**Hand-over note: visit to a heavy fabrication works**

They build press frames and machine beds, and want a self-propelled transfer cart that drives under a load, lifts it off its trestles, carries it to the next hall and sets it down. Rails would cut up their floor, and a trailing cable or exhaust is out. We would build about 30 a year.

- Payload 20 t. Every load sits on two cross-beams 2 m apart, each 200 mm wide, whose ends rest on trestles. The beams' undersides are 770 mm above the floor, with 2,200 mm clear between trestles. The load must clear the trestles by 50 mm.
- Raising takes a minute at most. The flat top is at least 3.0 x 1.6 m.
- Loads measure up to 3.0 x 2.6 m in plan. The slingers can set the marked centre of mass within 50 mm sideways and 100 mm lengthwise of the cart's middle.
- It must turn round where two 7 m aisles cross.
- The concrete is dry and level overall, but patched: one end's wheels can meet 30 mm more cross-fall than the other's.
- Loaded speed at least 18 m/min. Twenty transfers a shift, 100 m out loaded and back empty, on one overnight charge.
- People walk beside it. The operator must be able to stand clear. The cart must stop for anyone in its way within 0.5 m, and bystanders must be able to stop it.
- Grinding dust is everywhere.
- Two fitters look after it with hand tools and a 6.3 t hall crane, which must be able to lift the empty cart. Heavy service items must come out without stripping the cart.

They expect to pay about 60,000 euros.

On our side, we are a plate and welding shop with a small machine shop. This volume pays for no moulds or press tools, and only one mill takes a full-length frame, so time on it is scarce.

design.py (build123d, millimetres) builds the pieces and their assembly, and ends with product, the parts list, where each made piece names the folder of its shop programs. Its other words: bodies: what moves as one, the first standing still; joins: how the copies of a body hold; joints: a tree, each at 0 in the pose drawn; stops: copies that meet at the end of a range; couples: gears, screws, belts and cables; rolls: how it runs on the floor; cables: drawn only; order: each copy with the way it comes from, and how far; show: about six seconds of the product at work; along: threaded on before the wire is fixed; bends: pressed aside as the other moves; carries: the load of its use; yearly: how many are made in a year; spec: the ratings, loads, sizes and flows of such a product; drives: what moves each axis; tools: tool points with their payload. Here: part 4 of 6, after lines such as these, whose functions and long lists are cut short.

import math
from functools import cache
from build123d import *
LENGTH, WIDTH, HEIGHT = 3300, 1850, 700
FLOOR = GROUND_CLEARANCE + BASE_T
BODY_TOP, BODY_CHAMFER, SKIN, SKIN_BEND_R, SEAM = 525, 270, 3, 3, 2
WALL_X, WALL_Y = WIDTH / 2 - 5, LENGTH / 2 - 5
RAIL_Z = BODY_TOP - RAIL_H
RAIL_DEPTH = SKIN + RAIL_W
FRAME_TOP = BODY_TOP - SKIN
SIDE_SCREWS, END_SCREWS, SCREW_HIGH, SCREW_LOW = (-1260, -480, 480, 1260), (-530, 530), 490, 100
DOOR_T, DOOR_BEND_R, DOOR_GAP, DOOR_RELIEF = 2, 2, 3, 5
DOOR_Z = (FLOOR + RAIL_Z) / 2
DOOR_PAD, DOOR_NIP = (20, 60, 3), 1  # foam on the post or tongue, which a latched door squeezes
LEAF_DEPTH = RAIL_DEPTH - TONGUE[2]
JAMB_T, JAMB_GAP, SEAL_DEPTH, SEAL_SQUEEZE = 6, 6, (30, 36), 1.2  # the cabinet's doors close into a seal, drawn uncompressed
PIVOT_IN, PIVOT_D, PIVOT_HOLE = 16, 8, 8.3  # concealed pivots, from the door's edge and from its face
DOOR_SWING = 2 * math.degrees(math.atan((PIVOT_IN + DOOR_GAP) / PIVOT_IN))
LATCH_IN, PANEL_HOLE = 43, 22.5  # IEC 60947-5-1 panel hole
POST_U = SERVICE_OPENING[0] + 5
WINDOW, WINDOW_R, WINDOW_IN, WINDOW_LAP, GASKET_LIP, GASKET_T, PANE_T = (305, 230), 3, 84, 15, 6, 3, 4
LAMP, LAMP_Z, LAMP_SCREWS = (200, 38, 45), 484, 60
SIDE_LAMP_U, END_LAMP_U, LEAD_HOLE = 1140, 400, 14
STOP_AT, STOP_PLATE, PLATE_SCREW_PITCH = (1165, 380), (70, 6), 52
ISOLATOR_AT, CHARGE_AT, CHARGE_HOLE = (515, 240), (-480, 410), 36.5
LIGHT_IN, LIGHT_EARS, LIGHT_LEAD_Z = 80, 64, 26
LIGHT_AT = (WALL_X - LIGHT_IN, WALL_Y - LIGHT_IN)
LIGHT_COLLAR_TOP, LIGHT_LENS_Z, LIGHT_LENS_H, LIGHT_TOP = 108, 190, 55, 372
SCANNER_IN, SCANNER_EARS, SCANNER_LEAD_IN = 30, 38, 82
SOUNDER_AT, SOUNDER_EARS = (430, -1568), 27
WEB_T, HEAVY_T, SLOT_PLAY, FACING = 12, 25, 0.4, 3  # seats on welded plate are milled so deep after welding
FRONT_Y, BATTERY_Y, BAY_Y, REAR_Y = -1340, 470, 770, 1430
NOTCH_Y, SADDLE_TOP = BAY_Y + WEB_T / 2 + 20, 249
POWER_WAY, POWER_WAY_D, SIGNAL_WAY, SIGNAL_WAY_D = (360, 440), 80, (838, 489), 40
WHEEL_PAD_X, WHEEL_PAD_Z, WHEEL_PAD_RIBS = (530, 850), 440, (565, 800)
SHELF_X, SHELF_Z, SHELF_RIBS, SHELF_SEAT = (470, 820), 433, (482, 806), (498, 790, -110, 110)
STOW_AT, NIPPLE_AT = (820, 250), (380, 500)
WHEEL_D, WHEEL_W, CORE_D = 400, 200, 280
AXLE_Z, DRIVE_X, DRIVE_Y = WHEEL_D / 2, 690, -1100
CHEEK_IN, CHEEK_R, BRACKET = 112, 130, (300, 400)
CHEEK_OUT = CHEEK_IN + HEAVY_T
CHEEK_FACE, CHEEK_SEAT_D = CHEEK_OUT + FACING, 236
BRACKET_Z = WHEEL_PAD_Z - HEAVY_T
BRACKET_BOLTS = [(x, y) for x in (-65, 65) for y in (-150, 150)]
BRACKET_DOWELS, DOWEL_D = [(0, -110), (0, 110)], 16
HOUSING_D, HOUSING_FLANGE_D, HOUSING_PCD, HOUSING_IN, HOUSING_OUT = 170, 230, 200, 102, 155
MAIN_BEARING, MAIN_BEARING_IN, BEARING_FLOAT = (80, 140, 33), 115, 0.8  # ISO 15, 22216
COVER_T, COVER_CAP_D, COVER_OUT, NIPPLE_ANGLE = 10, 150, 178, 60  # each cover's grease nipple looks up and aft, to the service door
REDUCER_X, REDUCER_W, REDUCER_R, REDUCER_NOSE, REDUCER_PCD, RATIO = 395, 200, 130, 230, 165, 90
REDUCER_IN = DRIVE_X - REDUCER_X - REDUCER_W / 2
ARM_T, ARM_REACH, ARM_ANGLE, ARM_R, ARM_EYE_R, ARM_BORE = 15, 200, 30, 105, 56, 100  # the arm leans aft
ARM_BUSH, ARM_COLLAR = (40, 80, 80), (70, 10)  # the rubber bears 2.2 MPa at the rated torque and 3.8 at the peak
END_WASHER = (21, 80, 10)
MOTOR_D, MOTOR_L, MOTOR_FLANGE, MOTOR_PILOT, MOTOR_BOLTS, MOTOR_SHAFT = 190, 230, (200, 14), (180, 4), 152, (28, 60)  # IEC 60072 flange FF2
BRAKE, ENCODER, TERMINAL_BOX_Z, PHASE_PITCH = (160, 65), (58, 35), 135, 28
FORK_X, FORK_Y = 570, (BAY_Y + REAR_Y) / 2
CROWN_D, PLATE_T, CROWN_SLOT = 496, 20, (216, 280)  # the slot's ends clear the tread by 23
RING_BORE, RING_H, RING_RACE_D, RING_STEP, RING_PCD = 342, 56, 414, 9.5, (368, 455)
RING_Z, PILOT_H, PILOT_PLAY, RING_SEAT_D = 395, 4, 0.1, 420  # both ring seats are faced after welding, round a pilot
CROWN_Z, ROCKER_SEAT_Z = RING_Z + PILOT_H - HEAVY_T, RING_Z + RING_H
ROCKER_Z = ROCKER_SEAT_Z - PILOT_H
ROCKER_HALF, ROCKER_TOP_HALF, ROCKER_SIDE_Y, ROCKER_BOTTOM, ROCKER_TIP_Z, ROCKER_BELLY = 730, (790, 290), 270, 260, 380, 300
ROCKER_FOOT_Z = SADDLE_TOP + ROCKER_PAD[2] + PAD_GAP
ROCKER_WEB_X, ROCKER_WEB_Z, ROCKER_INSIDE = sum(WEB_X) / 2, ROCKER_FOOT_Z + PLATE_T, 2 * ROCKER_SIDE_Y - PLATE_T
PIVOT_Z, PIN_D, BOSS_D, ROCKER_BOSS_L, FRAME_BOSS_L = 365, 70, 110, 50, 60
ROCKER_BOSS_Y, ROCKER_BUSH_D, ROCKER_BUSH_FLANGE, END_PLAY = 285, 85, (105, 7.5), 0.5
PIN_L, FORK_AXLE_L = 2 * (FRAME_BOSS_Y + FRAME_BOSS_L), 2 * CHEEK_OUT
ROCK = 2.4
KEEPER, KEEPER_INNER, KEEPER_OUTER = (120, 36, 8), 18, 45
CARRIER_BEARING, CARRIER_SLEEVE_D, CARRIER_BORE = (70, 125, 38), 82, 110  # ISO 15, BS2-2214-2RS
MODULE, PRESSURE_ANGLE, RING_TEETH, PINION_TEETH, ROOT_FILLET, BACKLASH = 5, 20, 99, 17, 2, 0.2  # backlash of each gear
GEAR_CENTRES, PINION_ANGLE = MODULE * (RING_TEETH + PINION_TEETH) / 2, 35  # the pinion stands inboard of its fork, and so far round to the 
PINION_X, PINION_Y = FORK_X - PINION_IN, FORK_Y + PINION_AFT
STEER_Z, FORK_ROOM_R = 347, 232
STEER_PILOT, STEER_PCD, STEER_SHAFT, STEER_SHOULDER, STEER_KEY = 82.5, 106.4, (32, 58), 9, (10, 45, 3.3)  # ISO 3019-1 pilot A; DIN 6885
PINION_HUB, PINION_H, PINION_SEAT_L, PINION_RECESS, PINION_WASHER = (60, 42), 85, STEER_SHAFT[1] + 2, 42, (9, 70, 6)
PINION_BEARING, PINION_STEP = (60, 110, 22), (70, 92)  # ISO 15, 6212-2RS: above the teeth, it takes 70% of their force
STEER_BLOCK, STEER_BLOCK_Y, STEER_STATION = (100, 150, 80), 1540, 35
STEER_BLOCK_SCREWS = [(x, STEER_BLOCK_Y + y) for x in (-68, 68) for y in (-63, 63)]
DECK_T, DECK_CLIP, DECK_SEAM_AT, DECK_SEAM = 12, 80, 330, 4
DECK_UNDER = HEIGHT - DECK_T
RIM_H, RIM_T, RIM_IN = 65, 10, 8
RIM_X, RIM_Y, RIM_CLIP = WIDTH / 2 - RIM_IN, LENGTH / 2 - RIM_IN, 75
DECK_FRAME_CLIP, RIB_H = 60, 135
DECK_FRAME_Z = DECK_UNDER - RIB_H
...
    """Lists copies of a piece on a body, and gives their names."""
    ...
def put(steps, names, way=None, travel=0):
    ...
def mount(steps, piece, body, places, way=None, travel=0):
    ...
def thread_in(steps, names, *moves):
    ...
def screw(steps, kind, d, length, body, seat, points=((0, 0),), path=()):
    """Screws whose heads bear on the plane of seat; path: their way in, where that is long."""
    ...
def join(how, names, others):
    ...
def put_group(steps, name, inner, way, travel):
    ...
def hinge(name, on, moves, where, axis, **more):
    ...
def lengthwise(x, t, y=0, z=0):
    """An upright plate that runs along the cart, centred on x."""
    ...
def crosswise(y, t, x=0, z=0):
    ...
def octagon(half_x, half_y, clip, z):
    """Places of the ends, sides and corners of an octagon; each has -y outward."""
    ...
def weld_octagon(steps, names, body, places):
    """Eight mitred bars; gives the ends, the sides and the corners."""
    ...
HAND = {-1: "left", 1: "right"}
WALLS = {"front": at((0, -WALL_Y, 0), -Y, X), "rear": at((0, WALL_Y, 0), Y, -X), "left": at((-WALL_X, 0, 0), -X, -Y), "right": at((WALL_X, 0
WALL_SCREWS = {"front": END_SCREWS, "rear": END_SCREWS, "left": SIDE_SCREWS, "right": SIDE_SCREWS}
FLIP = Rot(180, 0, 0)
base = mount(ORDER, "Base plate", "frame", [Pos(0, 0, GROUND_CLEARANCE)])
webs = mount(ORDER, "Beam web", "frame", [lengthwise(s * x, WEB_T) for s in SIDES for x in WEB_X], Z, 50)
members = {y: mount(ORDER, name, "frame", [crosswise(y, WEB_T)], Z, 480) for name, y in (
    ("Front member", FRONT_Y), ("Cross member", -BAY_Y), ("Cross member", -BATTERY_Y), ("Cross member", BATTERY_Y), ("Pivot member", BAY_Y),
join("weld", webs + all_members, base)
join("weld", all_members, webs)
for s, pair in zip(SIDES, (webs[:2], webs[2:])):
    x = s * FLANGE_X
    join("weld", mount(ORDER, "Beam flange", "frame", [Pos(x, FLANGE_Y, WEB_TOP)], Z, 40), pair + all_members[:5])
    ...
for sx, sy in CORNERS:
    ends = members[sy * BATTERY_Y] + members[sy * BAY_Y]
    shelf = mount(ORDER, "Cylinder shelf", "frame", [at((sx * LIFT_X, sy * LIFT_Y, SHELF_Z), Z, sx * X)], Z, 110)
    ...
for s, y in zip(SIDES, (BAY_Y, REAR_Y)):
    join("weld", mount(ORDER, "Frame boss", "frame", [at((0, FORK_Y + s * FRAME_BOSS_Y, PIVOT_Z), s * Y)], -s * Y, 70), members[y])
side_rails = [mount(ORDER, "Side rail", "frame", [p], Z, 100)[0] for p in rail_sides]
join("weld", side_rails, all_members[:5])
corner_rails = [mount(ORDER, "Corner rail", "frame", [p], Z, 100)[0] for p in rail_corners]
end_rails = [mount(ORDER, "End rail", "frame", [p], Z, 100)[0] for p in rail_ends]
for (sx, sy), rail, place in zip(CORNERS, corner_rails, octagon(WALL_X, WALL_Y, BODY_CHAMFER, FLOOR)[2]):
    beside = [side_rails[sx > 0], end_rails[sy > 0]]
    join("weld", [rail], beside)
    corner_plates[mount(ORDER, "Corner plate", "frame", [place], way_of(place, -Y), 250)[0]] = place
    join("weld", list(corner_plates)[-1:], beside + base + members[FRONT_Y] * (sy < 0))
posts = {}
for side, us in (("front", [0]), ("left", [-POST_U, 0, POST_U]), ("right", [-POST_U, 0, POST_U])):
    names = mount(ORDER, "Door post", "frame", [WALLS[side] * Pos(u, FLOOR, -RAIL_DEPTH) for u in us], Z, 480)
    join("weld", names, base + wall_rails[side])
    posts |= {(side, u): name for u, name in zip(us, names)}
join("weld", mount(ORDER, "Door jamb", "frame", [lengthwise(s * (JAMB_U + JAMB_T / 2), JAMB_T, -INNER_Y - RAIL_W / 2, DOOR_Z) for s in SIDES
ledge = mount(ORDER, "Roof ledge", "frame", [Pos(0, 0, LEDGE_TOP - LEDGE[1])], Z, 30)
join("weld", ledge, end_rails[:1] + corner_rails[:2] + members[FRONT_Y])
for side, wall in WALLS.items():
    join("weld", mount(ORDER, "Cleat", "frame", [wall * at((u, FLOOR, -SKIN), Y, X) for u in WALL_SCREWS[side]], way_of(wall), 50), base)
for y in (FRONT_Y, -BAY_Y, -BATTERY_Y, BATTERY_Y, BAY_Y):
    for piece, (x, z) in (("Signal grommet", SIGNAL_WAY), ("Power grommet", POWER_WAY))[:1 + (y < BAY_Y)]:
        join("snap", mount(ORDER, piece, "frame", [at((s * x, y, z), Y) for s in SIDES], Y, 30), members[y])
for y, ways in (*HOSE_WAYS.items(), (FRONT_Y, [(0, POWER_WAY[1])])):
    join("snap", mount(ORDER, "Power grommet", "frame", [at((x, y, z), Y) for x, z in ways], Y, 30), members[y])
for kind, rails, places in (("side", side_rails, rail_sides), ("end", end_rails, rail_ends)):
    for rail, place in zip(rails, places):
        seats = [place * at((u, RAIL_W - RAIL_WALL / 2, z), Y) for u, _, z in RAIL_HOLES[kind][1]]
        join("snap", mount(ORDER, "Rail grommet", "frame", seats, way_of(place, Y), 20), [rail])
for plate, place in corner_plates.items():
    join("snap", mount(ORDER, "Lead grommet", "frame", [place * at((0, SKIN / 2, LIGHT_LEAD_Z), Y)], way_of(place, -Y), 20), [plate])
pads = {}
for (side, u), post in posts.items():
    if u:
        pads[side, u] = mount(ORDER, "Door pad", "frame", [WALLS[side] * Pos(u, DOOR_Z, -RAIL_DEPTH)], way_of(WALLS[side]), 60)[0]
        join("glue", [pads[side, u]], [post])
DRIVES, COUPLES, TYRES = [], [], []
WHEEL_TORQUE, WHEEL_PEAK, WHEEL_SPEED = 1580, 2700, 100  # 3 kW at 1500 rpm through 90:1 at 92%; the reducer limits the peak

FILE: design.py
for s in SIDES:
    wheel, rotor, out = f"{HAND[s]} wheel", f"{HAND[s]} rotor", s * X
    centre = Vector(s * DRIVE_X, DRIVE_Y, AXLE_Z)
    axle, inward = at(centre, out, Z), at(centre, -out, Z)
    unit, hub, spindle = [], [], []
    top = mount(unit, "Bracket top", "frame", [Pos(centre.X, DRIVE_Y, BRACKET_Z)])
    cheeks = mount(unit, "Bracket cheek", "frame", [at(centre + k * (CHEEK_FACE - HEAVY_T) * X, k * X, k * Y) for k in SIDES], -Z, 30)
    join("weld", cheeks, top)
    anchor = inward * Rot(0, 0, s * ARM_ANGLE) * Pos(ARM_REACH, 0, CHEEK_FACE)
    join("weld", mount(unit, "Arm boss", "frame", [anchor], -out, 20), [cheeks[s < 0]])
    join("press", mount(unit, "Dowel", "frame", [Pos(centre.X + x, DRIVE_Y + y, WHEEL_PAD_Z - DOWEL_L / 2) for x, y in BRACKET_DOWELS], Z, 30), top)
    core = mount(hub, "Drive core", wheel, [axle])
    band, tyre = put(hub, fit("Tyre band", wheel, axle) + fit("Tyre", wheel, axle), out, WHEEL_W + 10)
    join("press", [band], core)
    put_group(unit, wheel, hub, -Z, 360)
    shaft = mount(spindle, "Drive shaft", wheel, [axle])
    for piece, (d, _, depth, z) in zip(("Wheel key", "Reducer key"), KEYWAYS):
        mount(spindle if piece == "Wheel key" else [], piece, wheel, [axle * at((d / 2 - depth, 0, z), X, Z)], Z, 20)
    put_group(unit, f"{HAND[s]} shaft", spindle, -out, 330)
    join("press", shaft, core)  # a keyed transition fit, 90 H7/k6, clamped by the outer locknut
    mount(unit, "Seal sleeve", wheel, [axle * Pos(0, 0, WHEEL_W / 2)], out, 80)
    for end, bearing_z, cover in ((axle, MAIN_BEARING_IN, "Outer cover"), (inward, INNER_BEARING_IN, "Inner cover")):
        way, travel, cartridge, lid = way_of(end), 90 if end is axle else 300, [], []
        housing = mount(cartridge, "Bearing housing", "frame", [end])
        join("press", mount(cartridge, "Wheel seal", "frame", [end * Pos(0, 0, HOUSING_IN)], -way, 20), housing)
        put_group(unit, f"{HAND[s]} housing behind the {cover.lower()}", cartridge, way, travel)
        rings = fit("Main bearing inner", wheel, end * Pos(0, 0, bearing_z)) + fit("Main bearing outer", "frame", end * Pos(0, 0, bearing_z))
        join("press", put(unit, rings, way, travel)[:1], shaft)
        mount(unit, "Locknut", wheel, [end * Pos(0, 0, bearing_z + MAIN_BEARING[2])], way, travel)
        aimed = end * Rot(0, 0, -way.X * NIPPLE_ANGLE)
        if end is axle:
            mount(unit, cover, "frame", [aimed], way, travel)
        else:
            cap = mount(lid, cover, "frame", [aimed])
            join("press", mount(lid, "Cover seal", "frame", [end * Pos(0, 0, COVER_OUT) * FLIP], way, 20), cap)
            put_group(unit, f"{HAND[s]} {cover.lower()}", lid, way, travel)
        screw(unit, "Cap screw", 12, 50, "frame", end * Pos(0, 0, HOUSING_OUT + COVER_T), HOUSING_SCREWS)
        mount(unit, "Grease nipple", "frame", [aimed * at(GREASE_MOUTH, X)], way_of(aimed, X), 10)
    put(unit, [f"Reducer key-{1 + (s > 0)}"], Z, 20)
    box, gearing = at((s * REDUCER_X, DRIVE_Y, AXLE_Z), -X, Z), []
    case, output, pinion = put(gearing, fit("Reducer case", "frame", box) + fit("Reducer output", wheel, box) + fit("Reducer input", rotor, box))
    arm_place = axle * Pos(0, 0, -REDUCER_IN) * Rot(0, 0, -s * ARM_ANGLE)
    arm = mount(gearing, "Torque arm", "frame", [arm_place], out, 20)
    screw(gearing, "Flat screw", 12, 35, "frame", arm_place * Pos(0, 0, ARM_T), ARM_SCREWS)
    join("press", mount(gearing, "Arm bush", "frame", [anchor * Pos(0, 0, ARM_COLLAR[1])], out, 60), arm)
    put_group(unit, f"{HAND[s]} reducer", gearing, -out, 240)
    for body, seat in (("frame", anchor * Pos(0, 0, ARM_COLLAR[1] + ARM_BUSH[2])), (wheel, inward * Pos(0, 0, REDUCER_IN + REDUCER_W))):
        mount(unit, "End washer", body, [seat], -out, 20)
        screw(unit, "Cap screw", 20, 45, body, seat * Pos(0, 0, END_WASHER[2]))  # these only retain the reducer: 80 N m
    put_group(ORDER, f"{HAND[s]} drive unit", unit, -Z, 430)
    screw(ORDER, "Cap screw", 20, 45, "frame", Pos(centre.X, DRIVE_Y, WHEEL_PAD_Z + HEAVY_T), BRACKET_BOLTS)
    flange = at((s * REDUCER_X, DRIVE_Y + REDUCER_NOSE, AXLE_Z), Y, -X)
    tail = flange * Pos(0, 0, MOTOR_L)
    motor = (fit("Motor stator", "frame", flange) + fit("Motor rotor", rotor, flange) + fit("Brake housing", "frame", tail)
             + fit("Brake disc", rotor, tail * Pos(0, 0, BRAKE_DISC[1])) + fit("Encoder", "frame", tail * Pos(0, 0, BRAKE[1])))
    thread_in(ORDER, motor, 520 * Y, 450 * Z)
    join("press", [pinion], motor[1:2])  # a keyed transition fit, 28 H7/k6
    screw(ORDER, "Cap screw", 12, 30, "frame", flange * Pos(0, 0, MOTOR_FLANGE[1]), MOTOR_SCREWS, (520 * Y, 450 * Z))
    hinge(wheel, "frame", wheel, centre, X)
    hinge(rotor, "frame", rotor, flange.position, Y)
    COUPLES.append({"follows": rotor, "drive": wheel, "ratio": RATIO, "between": [pinion, output], "unit": True})
    DRIVES.append({"joint": wheel, "by": motor[:2], "rated": WHEEL_TORQUE, "peak": WHEEL_PEAK, "speed": WHEEL_SPEED, "brake": True})
    TYRES.append([wheel, tyre])

# ---------------------------------------------------------------- rocker with its steered wheels, lowered in from above
# The body stands on the drive wheels and the rocker's pin, so all four wheels stay down on an uneven floor.
# Load zone, painted on the deck: the centre of 20 t lies in a diamond of 200 x 600, that of 10 t or less in one of 400 x 1200.
#   A tyre then carries 77 kN at most, of its 78. A drive wheel keeps 23 kN under 10 t, where its brake needs 22 at a friction of 0.6, and all four rods push.
rocker, BENDS = [], []
for s in SIDES:
    pad = mount(ORDER, "Rocker pad", "frame", [Pos(s * ROCKER_WEB_X, FORK_Y, SADDLE_TOP)], Z, 300)
    join("glue", pad, [f"Beam saddle-{1 + (s > 0)}"])
    BENDS.append([pad[0], f"Rocker foot-{1 + (s > 0)}"])
top = mount(rocker, "Rocker top", "rocker", [at((0, FORK_Y, ROCKER_Z + HEAVY_T), -Z, -X)])
sides = mount(rocker, "Rocker side", "rocker", [crosswise(FORK_Y + s * ROCKER_SIDE_Y, PLATE_T) for s in SIDES], -Z, 30)
join("weld", sides, top)
rocker_webs = mount(rocker, "Rocker web", "rocker", [lengthwise(s * ROCKER_WEB_X, WEB_T, FORK_Y, (ROCKER_Z + ROCKER_WEB_Z) / 2) for s in SIDES], -Z, 210)
join("weld", rocker_webs, top + sides)
for s, web in zip(SIDES, rocker_webs):
    join("weld", mount(rocker, "Rocker foot", "rocker", [Pos(s * ROCKER_WEB_X, FORK_Y, ROCKER_FOOT_Z)], -Z, 50), [web, *sides])
ends = [at((0, FORK_Y + s * ROCKER_BOSS_Y, PIVOT_Z), s * Y) for s in SIDES]
bosses = [mount(rocker, "Rocker boss", "rocker", [end * Pos(0, 0, -ROCKER_BOSS_L)], way_of(end), 70) for end in ends]
for end, side, seat in zip(ends, sides, bosses):
    join("weld", seat, [side])
    join("press", mount(rocker, "Rocker bush", "rocker", [end], way_of(end), 70), seat)
hinge("rocker", "frame", "rocker", (0, FORK_Y, PIVOT_Z), Y, range=[-ROCK, ROCK], holds_by="load")  # the floor under its two wheels sets it
STOPS += [{"joint": "rocker", "at": s * ROCK, "between": [sides[0], f"Beam saddle-{1 + (s > 0)}"]} for s in SIDES]
STEER_BAR, RELIEF_BAR, LINE_LOSS_BAR, PUMP_LITRES = 140, 150, 10, 6.3
STEER_CM3, STEER_EFFICIENCY, STEER_RATIO = 500, 0.7 * 0.95, RING_TEETH / PINION_TEETH  # the motor from rest, and the gears
STEER_PER_BAR = STEER_CM3 / (20 * math.pi) * STEER_EFFICIENCY * STEER_RATIO  # N m; at rest on dry concrete a tyre at its 78 kN takes 3,570 to turn, and the ring 250
STEER_SPEED = PUMP_LITRES / 2 * 1000 / STEER_CM3 / STEER_RATIO * 6  # both motors share the pump
for s in SIDES:
    fork, wheel, gear, unit, hub = f"{HAND[s]} steering", f"{HAND[s]} carrying wheel", f"{HAND[s]} pinion", [], []
    swivel = Pos(s * FORK_X, FORK_Y, 0)
    centre = Vector(s * FORK_X, FORK_Y, AXLE_Z)
    flanks = [at(centre, k * X, Y) for k in SIDES]
    crown = mount(unit, "Fork crown", fork, [swivel * Pos(0, 0, CROWN_Z)])
    join("weld", mount(unit, "Fork leg", fork, [lengthwise(centre.X + k * (CHEEK_IN + HEAVY_T / 2), HEAVY_T, centre.Y, AXLE_Z) for k in SIDES], -Z, 30), crown)
    ring, _ = put(unit, fit("Slewing gear", fork, swivel * Pos(0, 0, RING_Z)) + fit("Slewing inner", "rocker", swivel * Pos(0, 0, RING_Z)), Z, 30)
    screw(unit, "Flat screw", 12, 35, fork, swivel * Pos(0, 0, CROWN_Z) * FLIP, RING_OUTER_SCREWS)
    core = mount(hub, "Carrier core", wheel, flanks[1:])
    band, tyre = put(hub, fit("Tyre band", wheel, flanks[1]) + fit("Tyre", wheel, flanks[1]), X, WHEEL_W + 10)
    join("press", [band], core)
    for flank in flanks:
        seat = flank * Pos(0, 0, WHEEL_W / 2 - CARRIER_BEARING[2])
        if flank is flanks[1]:
            mount(hub, "Bearing spacer", fork, [seat * FLIP], X, 180)
        join("press", put(hub, fit("Carrier bearing outer", wheel, seat) + fit("Carrier bearing inner", fork, seat), way_of(flank), 50)[:1], core)
    put_group(unit, wheel, hub, -Z, 290)
    mount(unit, "Distance ring", fork, [flank * Pos(0, 0, WHEEL_W / 2) for flank in flanks], -Z, 250)
    outer = flanks[s > 0]
    mount(unit, "Fork axle", fork, [outer * Pos(0, 0, -CHEEK_OUT)], s * X, FORK_AXLE_L + 10)
    mount(unit, "Keeper", fork, [outer * Pos(0, 0, CHEEK_OUT)], s * X, 20)
    screw(unit, "Cap screw", 8, 20, fork, outer * Pos(0, 0, CHEEK_OUT + KEEPER[2]), KEEPER_SCREWS)
    seat, bearing = Pos(s * PINION_X, PINION_Y, STEER_Z), 90 + s * (90 - PINION_ANGLE)
    case, keyed = seat * Rot(0, 0, -s * PINION_ANGLE), seat * Rot(0, 0, bearing * (1 + STEER_RATIO) + 180 + 180 / PINION_TEETH)  # a gap faces the ring's tooth
    housing = mount(rocker, "Pinion housing", "rocker", [case * Rot(0, 0, 90 - 90 * s)], Z, PINION_FLANGE_Z + 10)
    screw(rocker, "Cap screw", 10, 35, "rocker", case * Pos(0, 0, PINION_HOUSING_L), PINION_FLANGE_SCREWS)
    rocker.append({"group": f"{HAND[s]} fork", "steps": unit})
    thread_in(rocker, [f"@{HAND[s]} fork"], -(PILOT_H + 1) * Z, 50 * s * X, -210 * Z)
    screw(rocker, "Cap screw", 12, 35, "rocker", swivel * Pos(0, 0, ROCKER_Z + HEAVY_T), RING_INNER_SCREWS)
    motor = put(rocker, fit("Steering motor", "rocker", case) + fit("Steering shaft", gear, keyed) + fit("Steering encoder", "rocker", case), -Z, 110)
    screw(rocker, "Cap screw", 10, 30, "rocker", case * Pos(0, 0, -STEER_FLANGE[1]) * FLIP, STEER_SCREWS)
    pinion = mount(rocker, "Steering pinion", gear, [keyed * Pos(0, 0, STEER_SHOULDER)], Z, 145)
    outboard = keyed * Pos(0, 0, STEER_SHOULDER + PINION_STEP[1])
    rings = put(rocker, fit("Pinion bearing inner", gear, outboard) + fit("Pinion bearing outer", "rocker", outboard), Z, 50)
    join("press", rings[:1], pinion)
    join("press", rings[1:], housing)
    mount(rocker, "Pinion washer", gear, [outboard * Pos(0, 0, PINION_BEARING[2])], Z, 30)
    screw(rocker, "Cap screw", 8, 80, gear, outboard * Pos(0, 0, PINION_BEARING[2] + PINION_WASHER[2]))
    hinge(fork, "rocker", fork, (s * FORK_X, FORK_Y, RING_Z + RING_H / 2), Z)
    hinge(gear, "rocker", gear, seat.position, Z)
    hinge(wheel, fork, wheel, centre, X)
    COUPLES.append({"follows": gear, "drive": fork, "ratio": -STEER_RATIO, "between": [pinion[0], ring]})
    rated, peak = [round(STEER_PER_BAR * (bar - LINE_LOSS_BAR), -1) for bar in (STEER_BAR, RELIEF_BAR)]
    DRIVES.append({"joint": fork, "by": motor[:2], "rated": rated, "peak": peak, "speed": round(STEER_SPEED)})
    TYRES.append([wheel, tyre])
put_group(ORDER, "rocker", rocker, Z, 540)
mount(ORDER, "Rocker shim", "frame", [end * Pos(0, 0, ROCKER_BUSH_FLANGE[1] + END_PLAY) for end in ends], Z, 240)
pin_end = at((0, FORK_Y + PIN_L / 2, PIVOT_Z), Y)
mount(ORDER, "Rocker pin", "frame", [pin_end * Pos(0, 0, -PIN_L)], Y, PIN_L + 220)
mount(ORDER, "Keeper", "frame", [pin_end], Y, 20)
screw(ORDER, "Cap screw", 8, 20, "frame", pin_end * Pos(0, 0, KEEPER[2]), KEEPER_SCREWS)
mount(ORDER, "Grease nipple", "frame", [at((x, REAR_Y + WEB_T / 2, z), Y) for x, z in both_sides([NIPPLE_AT])], Y, 10)

# ---------------------------------------------------------------- lift
cylinders, CYLINDERS = {}, {(sx, sy): at((sx * LIFT_X, sy * LIFT_Y, 0), Z, sx * X) for sx, sy in CORNERS}
for (sx, sy), place in CYLINDERS.items():
    guide, sleeve_steps = Pos(sx * GUIDE_X, sy * LIFT_Y), []
    mount(ORDER, "Limit switch", "frame", [at((sx * (GUIDE_X + POST_D / 2 + LIMIT_GAP), sy * LIFT_Y, z), sx * X) for z in LIMIT_Z], sx * X, 40)
    for s in SIDES:
        mount(ORDER, "Switch nut", "frame", [at((sx * LIMIT_BRACKET_X + s * LIMIT_BRACKET[2] / 2, sy * LIFT_Y, z), -s * X) for z in LIMIT_Z], s * X, 50)
    cylinders[sx, sy] = put(ORDER, fit("Cylinder barrel", "frame", place) + fit("Cylinder rod", "deck", place) + fit("Rod saddle", "deck", place), Z, 400)[:2]
    screw(ORDER, "Cap screw", 16, 50, "frame", place * Pos(0, 0, SHELF_TOP + CYLINDER_FLANGE[2]), grid_of(*CYLINDER_BOLTS))
    mount(ORDER, "Holding valve", "frame", [place], -Z, 110)
    screw(ORDER, "Cap screw", 8, 60, "frame", place * Pos(0, 0, VALVE_Z) * FLIP, [(x, -y) for x, y in VALVE_SCREWS])
    sleeve = mount(sleeve_steps, "Guide sleeve", "frame", [guide])
    for piece, way, z in (("Guide bush", -Z, SHELF_TOP), ("Post wiper", Z, SLEEVE_TOP - WIPER[2])):
        join("press", mount(sleeve_steps, piece, "frame", [guide * Pos(0, 0, z)], way, 60), sleeve)
    put_group(ORDER, "guide " + sleeve[0][-1], sleeve_steps, Z, 90)
    stowed = at((sx * STOW_AT[0], sy * (BAY_Y - WEB_T / 2), STOW_AT[1]), -sy * Y, sy * X)
    thread_in(ORDER, fit("Deck prop", "frame", stowed * Pos(0, -PROP_EYE_AT)), -sy * 20 * Y, sx * 140 * X)
    screw(ORDER, "Wing screw", 8, 30, "frame", stowed * Pos(0, 0, PROP[2]))
RELEASES = {s: at((s * STOW_AT[0], -BATTERY_Y - WEB_T / 2, STOW_AT[1]), -Y) for s in SIDES}
for s, place in RELEASES.items():
    thread_in(ORDER, fit("Release lever", "frame", place) + fit("Release switch", "frame", place), -80 * Y, s * 140 * X)
    screw(ORDER, "Cap screw", 8, 20, "frame", place * Pos(0, 0, RELEASE_SEAT), path=(-80 * Y, s * 140 * X))
mount(ORDER, "Pack mount", "frame", [Pos(x, y, FLOOR) for x, y in PACK_MOUNTS], Z, 20)
power_pack = []
mount(power_pack, "Pump manifold", "frame", [Location()])
mount(power_pack, "Pump motor", "frame", [Location()], -Y, 120)
screw(power_pack, "Cap screw", 6, 20, "frame", at((0, PACK_Y - MANIFOLD_L / 2 - PUMP_FLANGE_T, PACK_AXIS_Z), -Y), PUMP_SCREWS)
mount(power_pack, "Oil tank", "frame", [Location()], Z, 200)
screw(power_pack, "Cap screw", 8, 20, "frame", Pos(0, 0, PACK_Z + PACK_FOOT_T + TANK_FOOT_T), TANK_SCREWS)
mount(power_pack, "Lift valve", "frame", [Pos(0, PACK_Y, PACK_TOP)], Z, 90)
screw(power_pack, "Cap screw", 5, 90, "frame", Pos(0, PACK_Y, PACK_TOP + SOLENOID_SEAT), SOLENOID_SCREWS)
mount(power_pack, "Pressure gauge", "frame", [Pos(GAUGE_PORT)], Z, 20)
mount(power_pack, "Pressure switch", "frame", [Pos(SWITCH_PORT)], Z, 20)
put_group(ORDER, "power pack", power_pack, Z, 450)
screw(ORDER, "Cap screw", 8, 20, "frame", Pos(0, 0, PACK_Z + PACK_FOOT_T), PACK_MOUNTS)
DIVIDERS = {side: at((0, end * DIVIDER_Y, 0), Z, end * X) for side, end in DIVIDER_ENDS.items()}
for place in DIVIDERS.values():
    mount(ORDER, "Flow divider", "frame", [place], Z, 470)
    screw(ORDER, "Cap screw", 8, 25, "frame", place * Pos(0, 0, FLOOR + DIVIDER_FOOT_T), DIVIDER_SCREWS)
mount(ORDER, "Steering block", "frame", [Location()], Y, 200)
screw(ORDER, "Cap screw", 8, 25, "frame", Pos(0, 0, FLOOR + STEER_FOOT_T), STEER_BLOCK_SCREWS)
for s in SIDES:
    place = at((0, STEER_BLOCK_Y + s * STEER_STATION, STEER_BLOCK_TOP), Z, Y)
    mount(ORDER, "Solenoid valve", "frame", [place], Y, 200)
    screw(ORDER, "Cap screw", 5, 90, "frame", place * Pos(0, 0, SOLENOID_SEAT), SOLENOID_SCREWS)

# ---------------------------------------------------------------- cabinet
CONTROL, FACE = at((0, CONTROL_Y, 0), -Y), at((0, CONSOLE_Y, 0), -Y)
panel = []
mount(panel, "Control plate", "frame", [CONTROL * Pos(0, 0, -CABINET_T)])
SWITCHGEAR_PIECES = ("Fuse holder", "Contactor", "Pump fuse", "Pump contactor", "Contactor", "Negative busbar")
for piece, u, screws in (*[("Motor controller", u, CONTROLLER_SCREWS) for u in CONTROLLER_U.values()], *[(*unit, SWITCHGEAR_SCREWS) for unit in zip(SWITCHGEAR_PIECES, SWITCHGEAR_U)]):
    mount(panel, piece, "frame", [CONTROL * Pos(u, POWER_ROW)], -Y, 80)
    screw(panel, "Button screw", 5, 10, "frame", CONTROL * Pos(u, POWER_ROW, EAR_T), screws)
rail = mount(panel, "DIN rail", "frame", [CONTROL * Pos(0, DIN_ROW)], -Y, 80)
screw(panel, "Button screw", 5, 6, "frame", CONTROL * Pos(0, DIN_ROW, 1), [(u, 0) for u in DIN_SCREWS])
for piece, (u, _) in DIN_DEVICES.items():
    join("snap", mount(panel, piece, "frame", [CONTROL * Pos(u, DIN_ROW)], -Y, 80), rail)
mount(panel, "Standoff", "frame", [CONTROL * Pos(*p) for p in CONTROL_TAPS[3]], -Y, 12)
mount(panel, "Driver board", "frame", [CONTROL * Pos(u, DIN_ROW, STANDOFF_H) for u in BOARD_U.values()], -Y, 80)
screw(panel, "Button screw", 3, 6, "frame", CONTROL * Pos(0, 0, STANDOFF_H + BOARD[2]), CONTROL_TAPS[3])
FROM_ABOVE = (-50 * Y, 450 * Z)
thread_in(ORDER, fit("Control spacer", "frame", *[CONTROL * Pos(u, v, -CABINET_T - CONTROL_SPACER[2]) for u, v in CONTROL_SCREWS]), *FROM_ABOVE)
ORDER.append({"group": "control plate", "steps": panel})
thread_in(ORDER, ["@control plate"], -30 * Y, 450 * Z)
screw(ORDER, "Cap screw", 8, 30, "frame", CONTROL, CONTROL_SCREWS, FROM_ABOVE)
desks = {kind: [] for kind in CONSOLES}
desk = desks["screen"]
mount(desk, "Console", "frame", [FACE])
put(desk, fit("Screen case", "frame", FACE * Pos(*SCREEN_AT)) + fit("Screen face", "frame", FACE * Pos(*SCREEN_AT, SCREEN_BEZEL - 2 * SCREEN_GLASS[2])), -Y, 60)
screw(desk, "Button screw", 4, 12, "frame", FACE * Pos(*SCREEN_AT, SCREEN_BEZEL), SCREEN_SCREWS)
mount(desks["buttons"], "Button console", "frame", [FACE])
for desk, head, nut, points in ((desks["screen"], "Charge gauge", "Gauge nut", [GAUGE_AT]), (desks["buttons"], "Push button", "Panel nut", BUTTONS_AT)):
    mount(desk, head, "frame", [FACE * Pos(*p) for p in points], -Y, 50)
    mount(desk, nut, "frame", [FACE * Pos(*p, -CABINET_T) for p in points], Y, 50)
for kind, desk in desks.items():
    ORDER.append({"group": f"{kind} console", "steps": desk})
    past_post = [-0.9 * GAUGE_WING * X] * (kind == "screen")
    thread_in(ORDER, [f"@{kind} console"], 8 * Z, *past_post, -200 * Y)
    screw(ORDER, "Wing screw", 8, 20, "frame", Pos(0, 0, FLOOR + CABINET_T), CONSOLE_SCREWS[kind])
END_FACES = {-1: FRONT_Y - WEB_T / 2, 1: REAR_Y + WEB_T / 2}
for sx, sy in CORNERS:
    place = at((sx * JUNCTION_AT[0], END_FACES[sy], JUNCTION_AT[1]), sy * Y, -sy * X)
    thread_in(ORDER, fit("Junction box", "frame", place), 30 * sy * Y - 30 * sx * X, 300 * Z)
    screw(ORDER, "Cap screw", 5, 16, "frame", place * Pos(0, 0, EAR_T), both_sides([(JUNCTION_EARS, 0)]), (50 * sy * Y, 300 * Z))

# ---------------------------------------------------------------- batteries, on trays that draw out to the sides
TRAYS = {(sx, sy): (f"{HAND[sx]} {'rear' if sy > 0 else 'front'} tray", at((0, sy * TRAY_Y, TRAY_Z), Z, sx * X)) for sx, sy in CORNERS}
PLUS_BLOCK, MINUS_BLOCK = BLOCKS = [Pos(CELL_X + CELL[0] / 2, k * CELL_Y, SKIN) * Rot(0, 0, 90 + 90 * k) for k in SIDES]  # head to tail, each named for its pole beside the plug
for (sx, sy), (body, place) in TRAYS.items():
    out, tray, strap, doors = sx * X, [], [], f"{HAND[sx]} battery"
    mount(ORDER, "Tray socket", "frame", [place], out, 40)
    screw(ORDER, "Cap screw", 6, 20, "frame", place * at((SOCKET_X + CONNECTOR_FLANGE_T, 0, FITTING_Z), X), both_sides([(CONNECTOR_SCREW_Y, 0)]))
    for s in SIDES:
        bed = place * Pos(0, s * SLIDE_Y, -SLIDE_H)
        slide = put(ORDER, fit("Slide track", "frame", bed) + fit("Slide runner", body, bed), out, 680)
        screw(ORDER, "Flat screw", 6, 16, "frame", bed * Pos(0, 0, SLIDE_BASE_T - 0.48), [(x, 0) for x in SLIDE_SCREWS_X])
    name = mount(tray, "Battery tray", body, [place])
    walls = [place * at((x, 0, 0), s * X, s * Y) for x, s in zip(TRAY_ENDS, SIDES)]
    for wall, piece, seat, points in zip(walls, ("Tray plug", "Tray handle"), (place, walls[1] * Pos(0, FITTING_Z)), TRAY_END_HOLES):
        inside = wall * Pos(0, 0, -SKIN) * Rot(0, 180, 0)
        join("weld", mount(tray, "Weld nut", body, [inside * Pos(0, STRAP_SCREW_Z)], Z, 40), name)
        mount(tray, piece, body, [seat], way_of(wall), 30)
        screw(tray, "Button screw", 6, 12, body, inside, points[1:])
    blocks = mount(tray, "Battery", body, [place * seat for seat in BLOCKS], Z, TRAY_WALL + 10)
    join("rests", blocks, name)  # the strap's pad presses them down as well
    band = mount(strap, "Battery strap", body, [place])
    join("glue", mount(strap, "Strap pad", body, [place * Pos(CELL_X + CELL[0] / 2, 0, STRAP_TOP - STRAP_PAD[2])], -Z, 30), band)
    put_group(tray, "strap " + band[0][-1], strap, Z, 220)
    for wall in walls:
        screw(tray, "Button screw", 6, 12, body, wall * Pos(0, STRAP_SCREW_Z, SKIN))
    mount(tray, "Pole fuse", body, [place * PLUS_BLOCK * Pos(MINUS_POLE)], Z, 20)
    put_group(ORDER, body, tray, out, 660)
    screw(ORDER, "Button screw", 8, 12, body, place * Pos(0, 0, SKIN), TRAY_SCREWS)
    JOINTS.append({"name": body, "type": "slide", "on": "frame", "moves": body, "at": xyz((place * Pos(sum(SLIDE_X) / 2, 0, -SLIDE_H / 2)).position), "axis": xyz(out), "range": [0, TRAY_TRAVEL],
                   "after": {f"{doors} door latch": 90, f"{doors} door": DOOR_SWING, f"{doors} leaf": DOOR_SWING}, "holds_by": slide})
    STOPS += [{"joint": body, "at": end, "between": slide[::-1]} for end in (0, TRAY_TRAVEL)]

# ---------------------------------------------------------------- panels and what they carry
for side, wall in WALLS.items():
    out, sheet = way_of(wall), []
    skin = mount(sheet, f"{side.capitalize()} panel", "frame", [wall * Pos(0, 0, -SKIN)])
    if side in ("left", "right"):
        place = wall * Pos(*STOP_AT)
        mount(sheet, "Stop plate", "frame", [place], out, 20)
        screw(sheet, "Button screw", 4, 10, "frame", wall * Pos(0, 0, STOP_PLATE[1]), STOP_TAPS)
        put(sheet, fit("Stop collar", "frame", place) + fit("Stop mushroom", "frame", place), out, 40)  # drawn released, without its travel
        mount(sheet, "Contact block", "frame", [place * Pos(0, 0, -SKIN)], -out, 30)
    if side == "left":
        mount(sheet, "Charge socket", "frame", [wall * Pos(*CHARGE_AT)], out, 70)
        mount(sheet, "Charge nut", "frame", [wall * Pos(*CHARGE_AT, -SKIN)], -out, 70)
    if side == "front":
        place = wall * Pos(*ISOLATOR_AT)
        put(sheet, fit("Isolator plate", "frame", place) + fit("Isolator knob", "frame", place), out, 30)  # drawn without its quarter turn
        screw(sheet, "Button screw", 4, 12, "frame", wall * Pos(0, 0, ISOLATOR_SEAT), ISOLATOR_TAPS)
        mount(sheet, "Isolator body", "frame", [place * Pos(0, 0, -SKIN)], -out, 30)
    if side == "rear":
        join("weld", mount(sheet, "Weld nut", "frame", [wall * Pos(*p, -SKIN) * FLIP for p in REAR_HATCH_SCREWS], -out, 20), skin)
        mount(sheet, "Rear hatch", "frame", [wall], out, 20)
        screw(sheet, "Button screw", 6, 12, "frame", wall * Pos(0, 0, SKIN), REAR_HATCH_SCREWS)
    put_group(ORDER, f"{side} panel", sheet, out, 110)
    screw(ORDER, "Button screw", 6, 10, "frame", wall, [(u, v) for u in WALL_SCREWS[side] for v in (SCREW_LOW, SCREW_HIGH)])
    lamps = both_sides([(SIDE_LAMP_U if side in ("left", "right") else END_LAMP_U, LAMP_Z)])
    mount(ORDER, "Lamp bar", "frame", [wall * Pos(*p) for p in lamps], out, 30)
    screw(ORDER, "Cap screw", 5, 20, "frame", wall * Pos(0, 0, LAMP_SEAT), [(u + k * LAMP_SCREWS, v) for u, v in lamps for k in SIDES])

for sx, sy in CORNERS:
    place = Pos(sx * LIGHT_AT[0], sy * LIGHT_AT[1], FLOOR) * Rot(0, 0, sx * (90 + 45 * sy))
    light = [fit(piece, "frame", place)[0] for piece in ("Light base", "Light column", "Light dome", "Light guard")]
    light += [fit(f"{colour} lens", "frame", place * Pos(0, 0, LIGHT_LENS_Z + k * LIGHT_LENS_H))[0] for k, colour in enumerate(("Green", "Amber", "Red"))]
    put(ORDER, light, way_of(place, -Y), 200)
    screw(ORDER, "Cap screw", 6, 20, "frame", place * Pos(0, 0, LIGHT_EAR_T), both_sides([(LIGHT_EARS, 0)]))


# ---------------------------------------------------------------- doors
def hang_door(name, piece, kind, side, hand, post=None, after=None):
    """hand is 1 if the hinge is on the right. A door with a latch catches behind post; a leaf without one is held by its neighbour."""
    wall, wide, steps = WALLS[side], DOORS[kind][0], []
    pivot_u = hand * HINGE_U[kind]
    place = wall * Pos(pivot_u - hand * (wide / 2 - PIVOT_IN), DOOR_Z) * Rot(0, 0, 90 - 90 * hand)
    out, tray = way_of(wall), mount(steps, piece, name, [place])
    if after:
        tongue = mount(steps, "Door tongue", name, [place * Pos(-wide / 2 - 8, 0, -RAIL_DEPTH)], -out, 20)
        pads[side, post] = mount(steps, "Door pad", name, [place * Pos(-(wide + DOOR_GAP + DOOR_PAD[0]) / 2, 0, -LEAF_DEPTH)], out, 60)[0]
        join("weld", tongue, tray)
        join("glue", [pads[side, post]], tongue)
    if after and kind == "end":
        join("glue", mount(steps, "Meeting seal", name, [place * at((-wide / 2, 0, -sum(SEAL_DEPTH) / 2), -X, Z)], way_of(place, -X), 30), tray)
    if kind == "end":
        gasket = mount(steps, "Window gasket", name, [place * Pos(WINDOW_X, 0, -DOOR_T - GASKET_T)], -out, 60)
        join("glue", gasket, tray + mount(steps, "Window pane", name, [place * Pos(WINDOW_X, 0, -DOOR_T - GASKET_T - PANE_T)], -out, 60))
    if not after:
        latch, lock = f"{name} latch", place * Pos(LATCH_IN - wide / 2, 0)
        upright = lock * Rot(0, 0, 90 - 90 * hand)
        parts = put(steps, fit("Latch housing", name, upright) + fit("Latch handle" if hand > 0 else "Reverse handle", latch, upright), out, 70)
        mount(steps, "Panel nut", name, [lock * Pos(0, 0, -DOOR_T)], -out, 70)
    sill, head = wall * at((pivot_u, FLOOR, -PIVOT_IN), Y), wall * at((pivot_u, RAIL_Z, -PIVOT_IN), -Y)
    mount(ORDER, "Pivot washer", "frame", [sill], out, 40)
    put_group(ORDER, name, steps, out, 80)
    for seat in (sill, head):
        thread_in(ORDER, fit("Pivot screw", "frame", seat), 45 * way_of(seat), -200 * way_of(place, X), -(70 if kind == "end" else 42) * out, 480 * Z)
    if after:
        holds = {"after": {f"{after} latch": 90, after: DOOR_SWING}, "holds_by": [pads[side, post], f"{piece.replace('leaf', 'door')}-{len(PLACES[piece])}"]}
    else:
        cam_place = lock * Pos(0, 0, -CAM_DEPTH - CAM[2])
        way_in = (-32 * out, 400 * Z) if kind == "end" else (-15 * out,)
        cam = thread_in(ORDER, fit("Latch cam", latch, cam_place), *way_in)
        screw(ORDER, "Button screw", 6, 12, latch, cam_place * FLIP, path=way_in)
        holds = {"after": {latch: 90}, "holds_by": [cam[0], posts[side, post]]}
    hinge(name, "frame", name, (wall * Pos(pivot_u, DOOR_Z, -PIVOT_IN)).position, hand * Z, range=[0, DOOR_SWING], **holds)
    STOPS.append({"joint": name, "at": 0, "between": [tongue[0], posts[side, post]] if after else [tray[0], pads[side, post]]})
    STOPS.append({"joint": name, "at": DOOR_SWING, "between": [tray[0], f"{side.capitalize()} panel-1"]})
    if not after:
        hinge(latch, name, latch, lock.position, -hand * out, range=[0, 90], holds_by=[cam[0], posts[side, post]])
        STOPS.extend({"joint": latch, "at": turn, "between": parts[::-1]} for turn in (0, 90))


join("glue", mount(ORDER, "Door seal", "frame", [WALLS["front"] * Pos(0, 0, -SEAL_DEPTH[1])], -Y, 60), base + end_rails[:1] + ["Door jamb-1", "Door jamb-2"])
hang_door("cabinet leaf", "Glazed leaf", "end", "front", -1, post=0, after="cabinet door")
hang_door("cabinet door", "Glazed door", "end", "front", 1, post=0)
for s, side in HAND.items():
    hang_door(f"{side} battery leaf", "Battery leaf", "battery", side, -1, post=0, after=f"{side} battery door")
    hang_door(f"{side} battery door", "Battery door", "battery", side, 1, post=0)
    for hand in SIDES:
        hang_door(f"{side} {'rear' if s * hand > 0 else 'front'} door", "Service door", "service", side, hand, post=hand * POST_U)

# ---------------------------------------------------------------- top covers, rest pads and sensors
join("glue", mount(ORDER, "Roof gasket", "frame", [Pos(0, 0, LEDGE_TOP)], Z, 30), ledge)
for piece, leads in COVER_LEADS.items():
    cover = mount(ORDER, piece, "frame", [Pos(0, 0, FRAME_TOP)], Z, 90)
    join("snap", mount(ORDER, "Lead grommet", "frame", [Pos(x, y, FRAME_TOP + SKIN / 2) for x, y in leads], Z, 20), cover)
join("snap", mount(ORDER, "Cover plug", "frame", [Pos(x, y, FRAME_TOP + SKIN / 2) for x, y in BOLT_WAYS], Z, 20), ["Front cover-1"])
screw(ORDER, "Button screw", 6, 16, "frame", Pos(0, 0, BODY_TOP), LEDGE_SCREWS)
mount(ORDER, "Prop socket", "frame", [Pos(x, y, BODY_TOP) for x, y in grid_of(2 * REST_X, 2 * BAY_Y)], Z, 70)
screw(ORDER, "Cap screw", 6, 35, "frame", Pos(0, 0, BODY_TOP + PROP_SOCKET[2]), [(x, s * BAY_Y) for x in PROP_TAPS for s in SIDES])
mount(ORDER, "Service hatch", "frame", [Pos(0, 0, BODY_TOP)], Z, 90)
screw(ORDER, "Button screw", 6, 16, "frame", Pos(0, 0, BODY_TOP + SKIN), HATCH_SCREWS)
REST_POINTS = both_sides([(REST_X, y) for y in REST_Y])
seats = mount(ORDER, "Rest base", "frame", [Pos(x, y, BODY_TOP) for x, y in REST_POINTS], Z, 70)
screw(ORDER, "Cap screw", 6, 25, "frame", Pos(0, 0, BODY_TOP + REST_BASE[2]), [(x, y) for x in REST_TAPS for y in REST_Y])
rubbers = mount(ORDER, "Rest rubber", "frame", [Pos(x, y, BODY_TOP + REST_BASE[2]) for x, y in REST_POINTS], Z, 60)
JOINS += [[a, b, "glue"] for a, b in zip(rubbers, seats)]
ends, sides, _ = octagon(WALL_X - SCANNER_IN, WALL_Y - SCANNER_IN, 0, BODY_TOP)
for place in ends + sides:
    put(ORDER, fit("Scanner base", "frame", place) + fit("Scanner head", "frame", place), Z, 70)
    screw(ORDER, "Button screw", 5, 10, "frame", place * Pos(0, 0, SCANNER_EAR_T), both_sides([(SCANNER_EARS, 0)]))
place = Pos(*SOUNDER_AT, BODY_TOP)
put(ORDER, fit("Sounder body", "frame", place) + fit("Sounder lens", "frame", place), Z, 90)
screw(ORDER, "Button screw", 3, 8, "frame", Pos(0, 0, BODY_TOP + SOUNDER_FOOT_T), SOUNDER_TAPS)

# ---------------------------------------------------------------- the deck is MAG welded upside down, then craned on
# Every half-lap has four fillets of leg 8; flange, panels, pads and feet have continuous fillets of leg 6 on both sides of each rib.
# With 10 t at each end of the raised deck the ribs bear 180 MPa in compression below, and 80 in tension at the flange and the half-laps under it.
deck = []
long_ribs = mount(deck, "Long rib", "deck", [lengthwise(s * x, WEB_T, 0, DECK_FRAME_Z) for x in LONG_RIB_X for s in SIDES])
joint_ribs, rest_ribs = long_ribs[2:4], long_ribs[4:]
seam_ribs = mount(deck, "Seam rib", "deck", [crosswise(s * CROSS_RIB_Y[0], WEB_T, 0, DECK_FRAME_Z) for s in SIDES], Z, RIB_H + 10)
cross_ribs = {s: mount(deck, "Cross rib", "deck", [crosswise(s * y, WEB_T, 0, DECK_FRAME_Z) for y in CROSS_RIB_Y[1:]], Z, RIB_H + 10) for s in SIDES}
all_cross_ribs = seam_ribs + cross_ribs[-1] + cross_ribs[1]
join("weld", all_cross_ribs, long_ribs)
frame_ends, frame_sides, _ = weld_octagon(deck, ("Deck frame end", "Deck frame side", "Deck frame corner"), "deck", octagon(DECK_FRAME_X, DECK_FRAME_Y, DECK_FRAME_CLIP, DECK_FRAME_Z))
join("weld", frame_ends, long_ribs)
join("weld", frame_sides, all_cross_ribs)
deck_flange = mount(deck, "Deck flange", "deck", [Pos(0, 0, DECK_UNDER - DECK_FLANGE_T)], Z, 20)
join("weld", deck_flange, long_ribs + seam_ribs + frame_sides + [cross_ribs[s][0] for s in SIDES])
for sx, sy in CORNERS:
    beside = cross_ribs[sy][:2] + [rest_ribs[sx > 0]]
    inner, outer = mount(deck, "Load pad", "deck", [Pos(sx * x, sy * LIFT_Y, LOAD_PAD_Z + HEAVY_T - FACING) * FLIP for x in (LIFT_X, GUIDE_X)], -Z, 80)
    join("weld", [inner, outer], beside)
    join("weld", [outer], [frame_sides[sx > 0]])
for (x, y), foot in zip(REST_POINTS, mount(deck, "Deck foot", "deck", [Pos(x, y, DECK_FRAME_Z - WEB_T) for x, y in REST_POINTS], -Z, 20)):
    join("weld", [foot], [rest_ribs[x > 0]])
RIM_Z = DECK_UNDER - RIM_H
side_gussets = [mount(deck, "Rim gusset", "deck", [crosswise(k * y, WEB_T, s * (DECK_FRAME_X + GUSSET_L / 2), RIM_Z + RIM_H / 2) for k in SIDES for y in (DECK_SEAM_AT, LIFT_LUG_Y)], Z, 80) for s in SIDES]
end_gussets = [mount(deck, "Rim gusset", "deck", [lengthwise(k * DECK_SEAM_AT, WEB_T, s * (DECK_FRAME_Y + GUSSET_L / 2), RIM_Z + RIM_H / 2) for k in SIDES], Z, 80) for s in SIDES]
rim_ends, rim_sides, _ = weld_octagon(deck, ("Rim end", "Rim side", "Rim corner"), "deck", octagon(RIM_X, RIM_Y, RIM_CLIP, RIM_Z))
for k, s in enumerate(SIDES):
    join("weld", side_gussets[k], [frame_sides[k], rim_sides[k]])
    join("weld", end_gussets[k], [frame_ends[k], rim_ends[k]])
    lugs = [at((s * RIM_X, n * LIFT_LUG_Y + s * LUG_T / 2, RIM_Z), -s * Y, s * X) for n in SIDES]
    join("weld", mount(deck, "Lifting lug", "deck", lugs, s * X, 30), [rim_sides[k]])
    lugs = [at((n * DECK_SEAM_AT - s * DECK_T / 2, s * RIM_Y, RIM_Z), s * X, s * Y) for n in SIDES]
    join("weld", mount(deck, "Lashing lug", "deck", lugs, s * Y, 30), [rim_ends[k]])
for k, s in enumerate(SIDES):
    ribs = cross_ribs[s] + deck_flange
    join("weld", mount(deck, "Deck end panel", "deck", [Pos(0, s * (LENGTH / 2 + SEAM_OUT) / 2, DECK_UNDER)], Z, 20), ribs + long_ribs[:4] + [frame_ends[k], rim_ends[k]])
    for n, sx in enumerate(SIDES):
        place = at((0, 0, DECK_UNDER + DECK_T * (sx != s)), sx * s * Z, sx * X)
        join("weld", mount(deck, "Deck corner panel", "deck", [place], Z, 20), ribs + [joint_ribs[n], rest_ribs[n], frame_ends[k], frame_sides[n], rim_ends[k], rim_sides[n]])
UNDER_MOUNT = Pos(0, 0, LOAD_PAD_Z - MOUNT_T) * FLIP
for sx, sy in CORNERS:
    socket, guide, post = Pos(sx * LIFT_X, sy * LIFT_Y), Pos(sx * GUIDE_X, sy * LIFT_Y), []
    name = mount(deck, "Rod socket", "deck", [socket], -Z, 80)
    screw(deck, "Cap screw", 10, 35, "deck", socket * UNDER_MOUNT, MOUNT_SCREWS)
    join("glue", mount(deck, "Slide washer", "deck", [socket * Pos(0, 0, SADDLE_Z[1])], -Z, 80), name)
    name = mount(post, "Guide post", "deck", [guide * Pos(0, 0, POST_BOTTOM)])
    mount(post, "Post foot", "deck", [guide], Z, 50)
    screw(post, "Cap screw", 20, 50, "deck", guide * Pos(0, 0, LOAD_PAD_Z))
    put_group(deck, "post " + name[0][-1], post, -Z, 90)
    screw(deck, "Cap screw", 10, 35, "deck", guide * UNDER_MOUNT, MOUNT_SCREWS)
put_group(ORDER, "deck", deck, Z, 430)
for sx, sy in CORNERS:
    join("press", mount(ORDER, "Rod pin", "deck", [at((sx * LIFT_X, sy * LIFT_Y, ROD_PIN_Z), Y)], sy * Y, 80), [f"Rod socket-{1 + CORNERS.index((sx, sy))}"])
    under = Pos(sx * GUIDE_X, sy * LIFT_Y, SHELF_Z) * FLIP
    mount(ORDER, "Washer", "frame", [under * Pos(*p) for p in SLEEVE_SCREWS], -Z, 20)
    screw(ORDER, "Cap screw", 12, 40, "frame", under * Pos(0, 0, WASHER[2]), SLEEVE_SCREWS)
mount(ORDER, "Deck middle panel", "deck", [Pos(0, 0, DECK_UNDER)], Z, 20)
screw(ORDER, "Flat screw", 10, 25, "deck", Pos(0, 0, HEIGHT), DECK_SCREWS)
mount(ORDER, "Thread plug", "deck", [Pos(x, y, HEIGHT) for x, y in grid_of(*PANEL_EYES)], Z, 15)
JOINTS.append({"name": "lift", "type": "slide", "on": "frame", "moves": "deck", "at": [GUIDE_X, LIFT_Y, SHELF_TOP + GUIDE_BUSH[2] / 2], "axis": [0, 0, 1], "range": [0, STROKE]})
STOPS += [{"joint": "lift", "at": 0, "between": ["Deck foot-1", rubbers[0]]}, {"joint": "lift", "at": STROKE, "between": cylinders[1, 1][::-1]}]
LIFT_AREA = len(cylinders) * math.pi * BORE_D ** 2 / 4
OVERLOAD_BAR, LIFT_RELIEF_BAR, LIFT_LOSS_BAR = 85, 88, 15  # with the loss in both dividers, the switch stops the lift at 105% of the payload and the relief at 110%
SECTION_BAR, LOWER_RELIEF_BAR = 120, 140
rated, peak = [round(LIFT_AREA * (bar - LIFT_LOSS_BAR) / 10, -3) for bar in (OVERLOAD_BAR, LIFT_RELIEF_BAR)]
DRIVES.append({"joint": "lift", "by": cylinders[1, 1],  # all four cylinders drive, and their holding valves are the brake
               "rated": rated, "peak": peak, "speed": round(PUMP_LITRES * 1e6 / 60 / LIFT_AREA, 1), "brake": True})


# ================================================================ cables and hoses
# 48 V, 300 Ah, 190 A rated and 300 A peak: two strings of two trays, each tray with a 125 A fuse and a drawer connector, on 35 mm2 cores.
#   Plus: 250 A fuse > 400 A isolator > plus contactor, on 70 mm2. Minus: busbar > minus contactor. The left trays face the other way, so that string's plus is at its rear end.
#   Traction, 2 x 70 A (2 x 120 A peak): both contactors > two motor controllers with 125 A fuses > three 16 mm2 cores a motor. Each encoder has its own lead to its controller.
#   Pump, 28 A to lift and 50 A at relief (60 A rated): plus contactor > 80 A fuse > pump contactor > pump motor. Charging socket > 63 A branch fuse > battery side of the main fuse.
#   The battery gauge lies across the converter's 48 V input, behind the isolator and the 10 A branch fuse.
# 24 V, 15 A: isolator > 10 A branch fuse > converter > terminal block > PLC, radio receiver, safety relay, touch screen, push buttons and four junction boxes.
#   Junction boxes: four stack lights, eight lamp bars, four scanners, the sounder, eight limit switches, two steering encoders and two stop buttons.
#   Straight to the PLC: the lift's overload switch, the coil of its relief (1 A), the tank's level switch and the pump motor's thermal switch.
# 24 V safe, 6 A: safety relay > the minus contactor's coil, the precharge unit, both controllers' safe-torque-off inputs and both driver boards.
#   At reset the minus contactor closes and the precharge unit charges the controllers through 22 ohm (2.2 A, 0.22 s); 1.5 s later its timed contact feeds the plus contactor's coil.
#   Either stop button, a scanner, loss of radio, the switch of a brake release lever or a plug in the charging socket opens the relay: torque and power go off, brakes close, valves centre.
#   It resets only if both mirror contacts have closed, the plug is out and both levers are at rest; the sounder calls while a lever is not.
#   Driver boards, 4 x 1 A each, switched by the PLC: left brake, right brake, raise, lower; and, through the trunks and the rear boxes, the four steering coils.
# Oil, 6.3 L/min, main relief at 150 bar; the pump runs only while a valve is open.
#   Raise: float-centre valve (port relief 88 bar) > rear divider > holding valves > piston sides. Lower: valve (port relief 140 bar) > front divider > holding valves > rod sides.
#     So oil is metered into each cylinder both ways, whether it pushes or is pulled. Each divider has 120 bar section reliefs and suction checks, with a drain to the tank.
#     A section lifts 94 kN and pulls 48. Even 10 t on the deck's very end needs only 93 and 38.
#   Re-levelling: once any post reports an end, the PLC shuts the 88 bar relief off, ignores the overload switch and runs on for 3 s. Pistons that are home pass their oil
#     over their section reliefs; with 20 t the inlet takes 95, 108 and 122 bar for one, two and three of them, and 135 for all, under both other reliefs.
#     If the four posts' switches don't change within 2 s of each other, on leaving an end or reaching it, the deck is out of level and the lift stops.
#   Steering: manifold > steering block > one solenoid valve and one motor a fork. The PLC aims both carrying axles at one point on the line of the drive axle.
# A grease line runs from each slewing ring to its nipple, and a Bowden cable from each brake to its release lever.
# A multi-core cable is drawn as one lead, and the hoses' clamps and end fittings are left off
CABLES = []
MAIN_D, POWER_D, PHASE_D, TRUNK_D, CHARGE_D, SIGNAL_D, HOSE_D, LINE_D = 16, 12, 9, 10, 8, 5, 14, 6
RED, BLACK, GREY, ORANGE = "#b3201a plastic", "black rubber", "#77797c plastic", "#e06a10 plastic"


def cable(d, finish, *corners, start="frame", carried=1):
    """Straight runs between these corners, joined by bends of a little over three diameters. start: the body that carries so many of its first points."""
    points = [Vector(c) for c in corners]
    ways = [(b - a).normalized() for a, b in zip(points, points[1:])]
    through = [(points[0], ways[0])]
    for corner, before, after in zip(points[1:], ways, ways[1:]):
        reach = 3.2 * d * math.tan(math.radians(before.get_angle(after)) / 2)
        if reach > 1:
            through += [(corner - before * reach, before), (corner + after * reach, after)]
    through.append((points[-1], ways[-1]))
    CABLES.append({"d": d, "finish": finish, "through": [[start if k < carried else "frame", xyz(p), xyz(way)] for k, (p, way) in enumerate(through)]})


def over(d, finish, a, b, z, body="frame"):
    cable(d, finish, a, (a.X, a.Y, z), (b.X, b.Y, z), b, start=body, carried=math.inf)


def in_front(d, finish, a, b, y):
    cable(d, finish, a, (a.X, y, a.Z), (b.X, y, b.Z), b)


def on_plate(u, v, w):
    return Vector(u, CONTROL_Y - w, v)


def top_stud(u, s):
    return on_plate(u + s * SWITCHGEAR_STUD, POWER_ROW + SWITCHGEAR[1] / 2 + STUD_H, STUD_W)


def front_stud(u):
    return on_plate(u, POWER_ROW, SWITCHGEAR[2] + STUD_H)


def coil(u, s=-1):
    return on_plate(u + s * COIL_U, POWER_ROW + COIL_V, SWITCHGEAR[2] + COIL_H)


def mirror_contact(u):
    return coil(u, 1)


def link(finish, a, b):
    """An insulated copper link between two studs that stand side by side."""
    cable(POWER_D, finish, a + X * STUD_D / 2, b - X * STUD_D / 2)


def controller_stud(s, name):
    return on_plate(CONTROLLER_U[s] + CONTROLLER_STUDS[name] * CONTROLLER_STUD_PITCH, POWER_ROW + CONTROLLER[1] / 2 + STUD_H, STUD_W)


def controller_plug(s, name):
    return on_plate(CONTROLLER_U[s] + CONTROLLER_PLUGS[name] * CONTROLLER_PLUG[0], POWER_ROW + CONTROLLER_PLUG[1], CONTROLLER[2] + CONTROLLER_PLUG_H)


def point_on(place, *point):
    return (place * Pos(*point)).position


def connector_pole(place, x, colour):
    """Every plug and socket has its plus pole on the same hand, whichever way its tray faces."""
    return point_on(place, x, CONNECTOR_POLE_Y * (-1 if colour == RED else 1), CONNECTOR_TOP + STUD_H)


def terminal(name, u=0, v=0):
    return on_plate(DIN_DEVICES[name][0] + u, DIN_ROW + v, DIN_DEPTH)


def board_pad(point, board="brakes and lift"):
    return on_plate(BOARD_U[board] + point[0], DIN_ROW + point[1], STANDOFF_H + BOARD[2] + HEADER_H)


def power_lane(s, x, z):
    """Along a main beam, from the battery bay into the cabinet."""
    return lambda y: Vector(s * (POWER_WAY[0] + x), y, POWER_WAY[1] + z)


def gland(sx, sy, k, side=1):
    return Vector(sx * (JUNCTION_AT[0] + k * JUNCTION_PITCH), END_FACES[sy] + sy * JUNCTION[2] / 2, JUNCTION_AT[1] + side * (JUNCTION[1] / 2 + GLAND_H))


def to_box(sx, sy, k, x, z):
    """From beside the side rail, past the last cross member, down into a junction box."""
    end = gland(sx, sy, k)
    diagonal = 2200
    turn = [(sx * x, end.Y, z)] if sy < 0 else [(sx * x, diagonal - x, z), (sx * (diagonal - end.Y), end.Y, z)]
    return [*turn, (end.X, end.Y, z), end]


def down_to(end, z):
    return [(end.X, end.Y, z), end]


def from_pack(d, finish, start, x, z, *onward):
    """Up from the power pack, and forward between the beams through the cabinet's middle grommet."""
    cable(d, finish, start, (start.X, start.Y, z), (x, 20 - BATTERY_Y, z), (x, CABINET_BACK - 15, z), *onward)


NEAR, MIDWAY, FAR = (CONTROL_Y - DIN_DEPTH - w for w in (22, 34, 52))
WAY_X, WAY_Z = SIGNAL_WAY
POLE_Z, STUD_TOP = CELL_Z + PLUS_POLE[2], TRAY_Z + CONNECTOR_TOP + STUD_H

for body, place in TRAYS.values():
    over(POWER_D, BLACK, point_on(place * PLUS_BLOCK, MINUS_POLE) + Z * POLE_FUSE[1], point_on(place * MINUS_BLOCK, PLUS_POLE), POLE_Z + POLE_FUSE[1] + 40, body)
    for seat, pole, colour in ((PLUS_BLOCK, PLUS_POLE, RED), (MINUS_BLOCK, MINUS_POLE, BLACK)):
        over(POWER_D, colour, point_on(place * seat, pole), connector_pole(place, PLUG_POLE_X, colour), POLE_Z + 40, body)
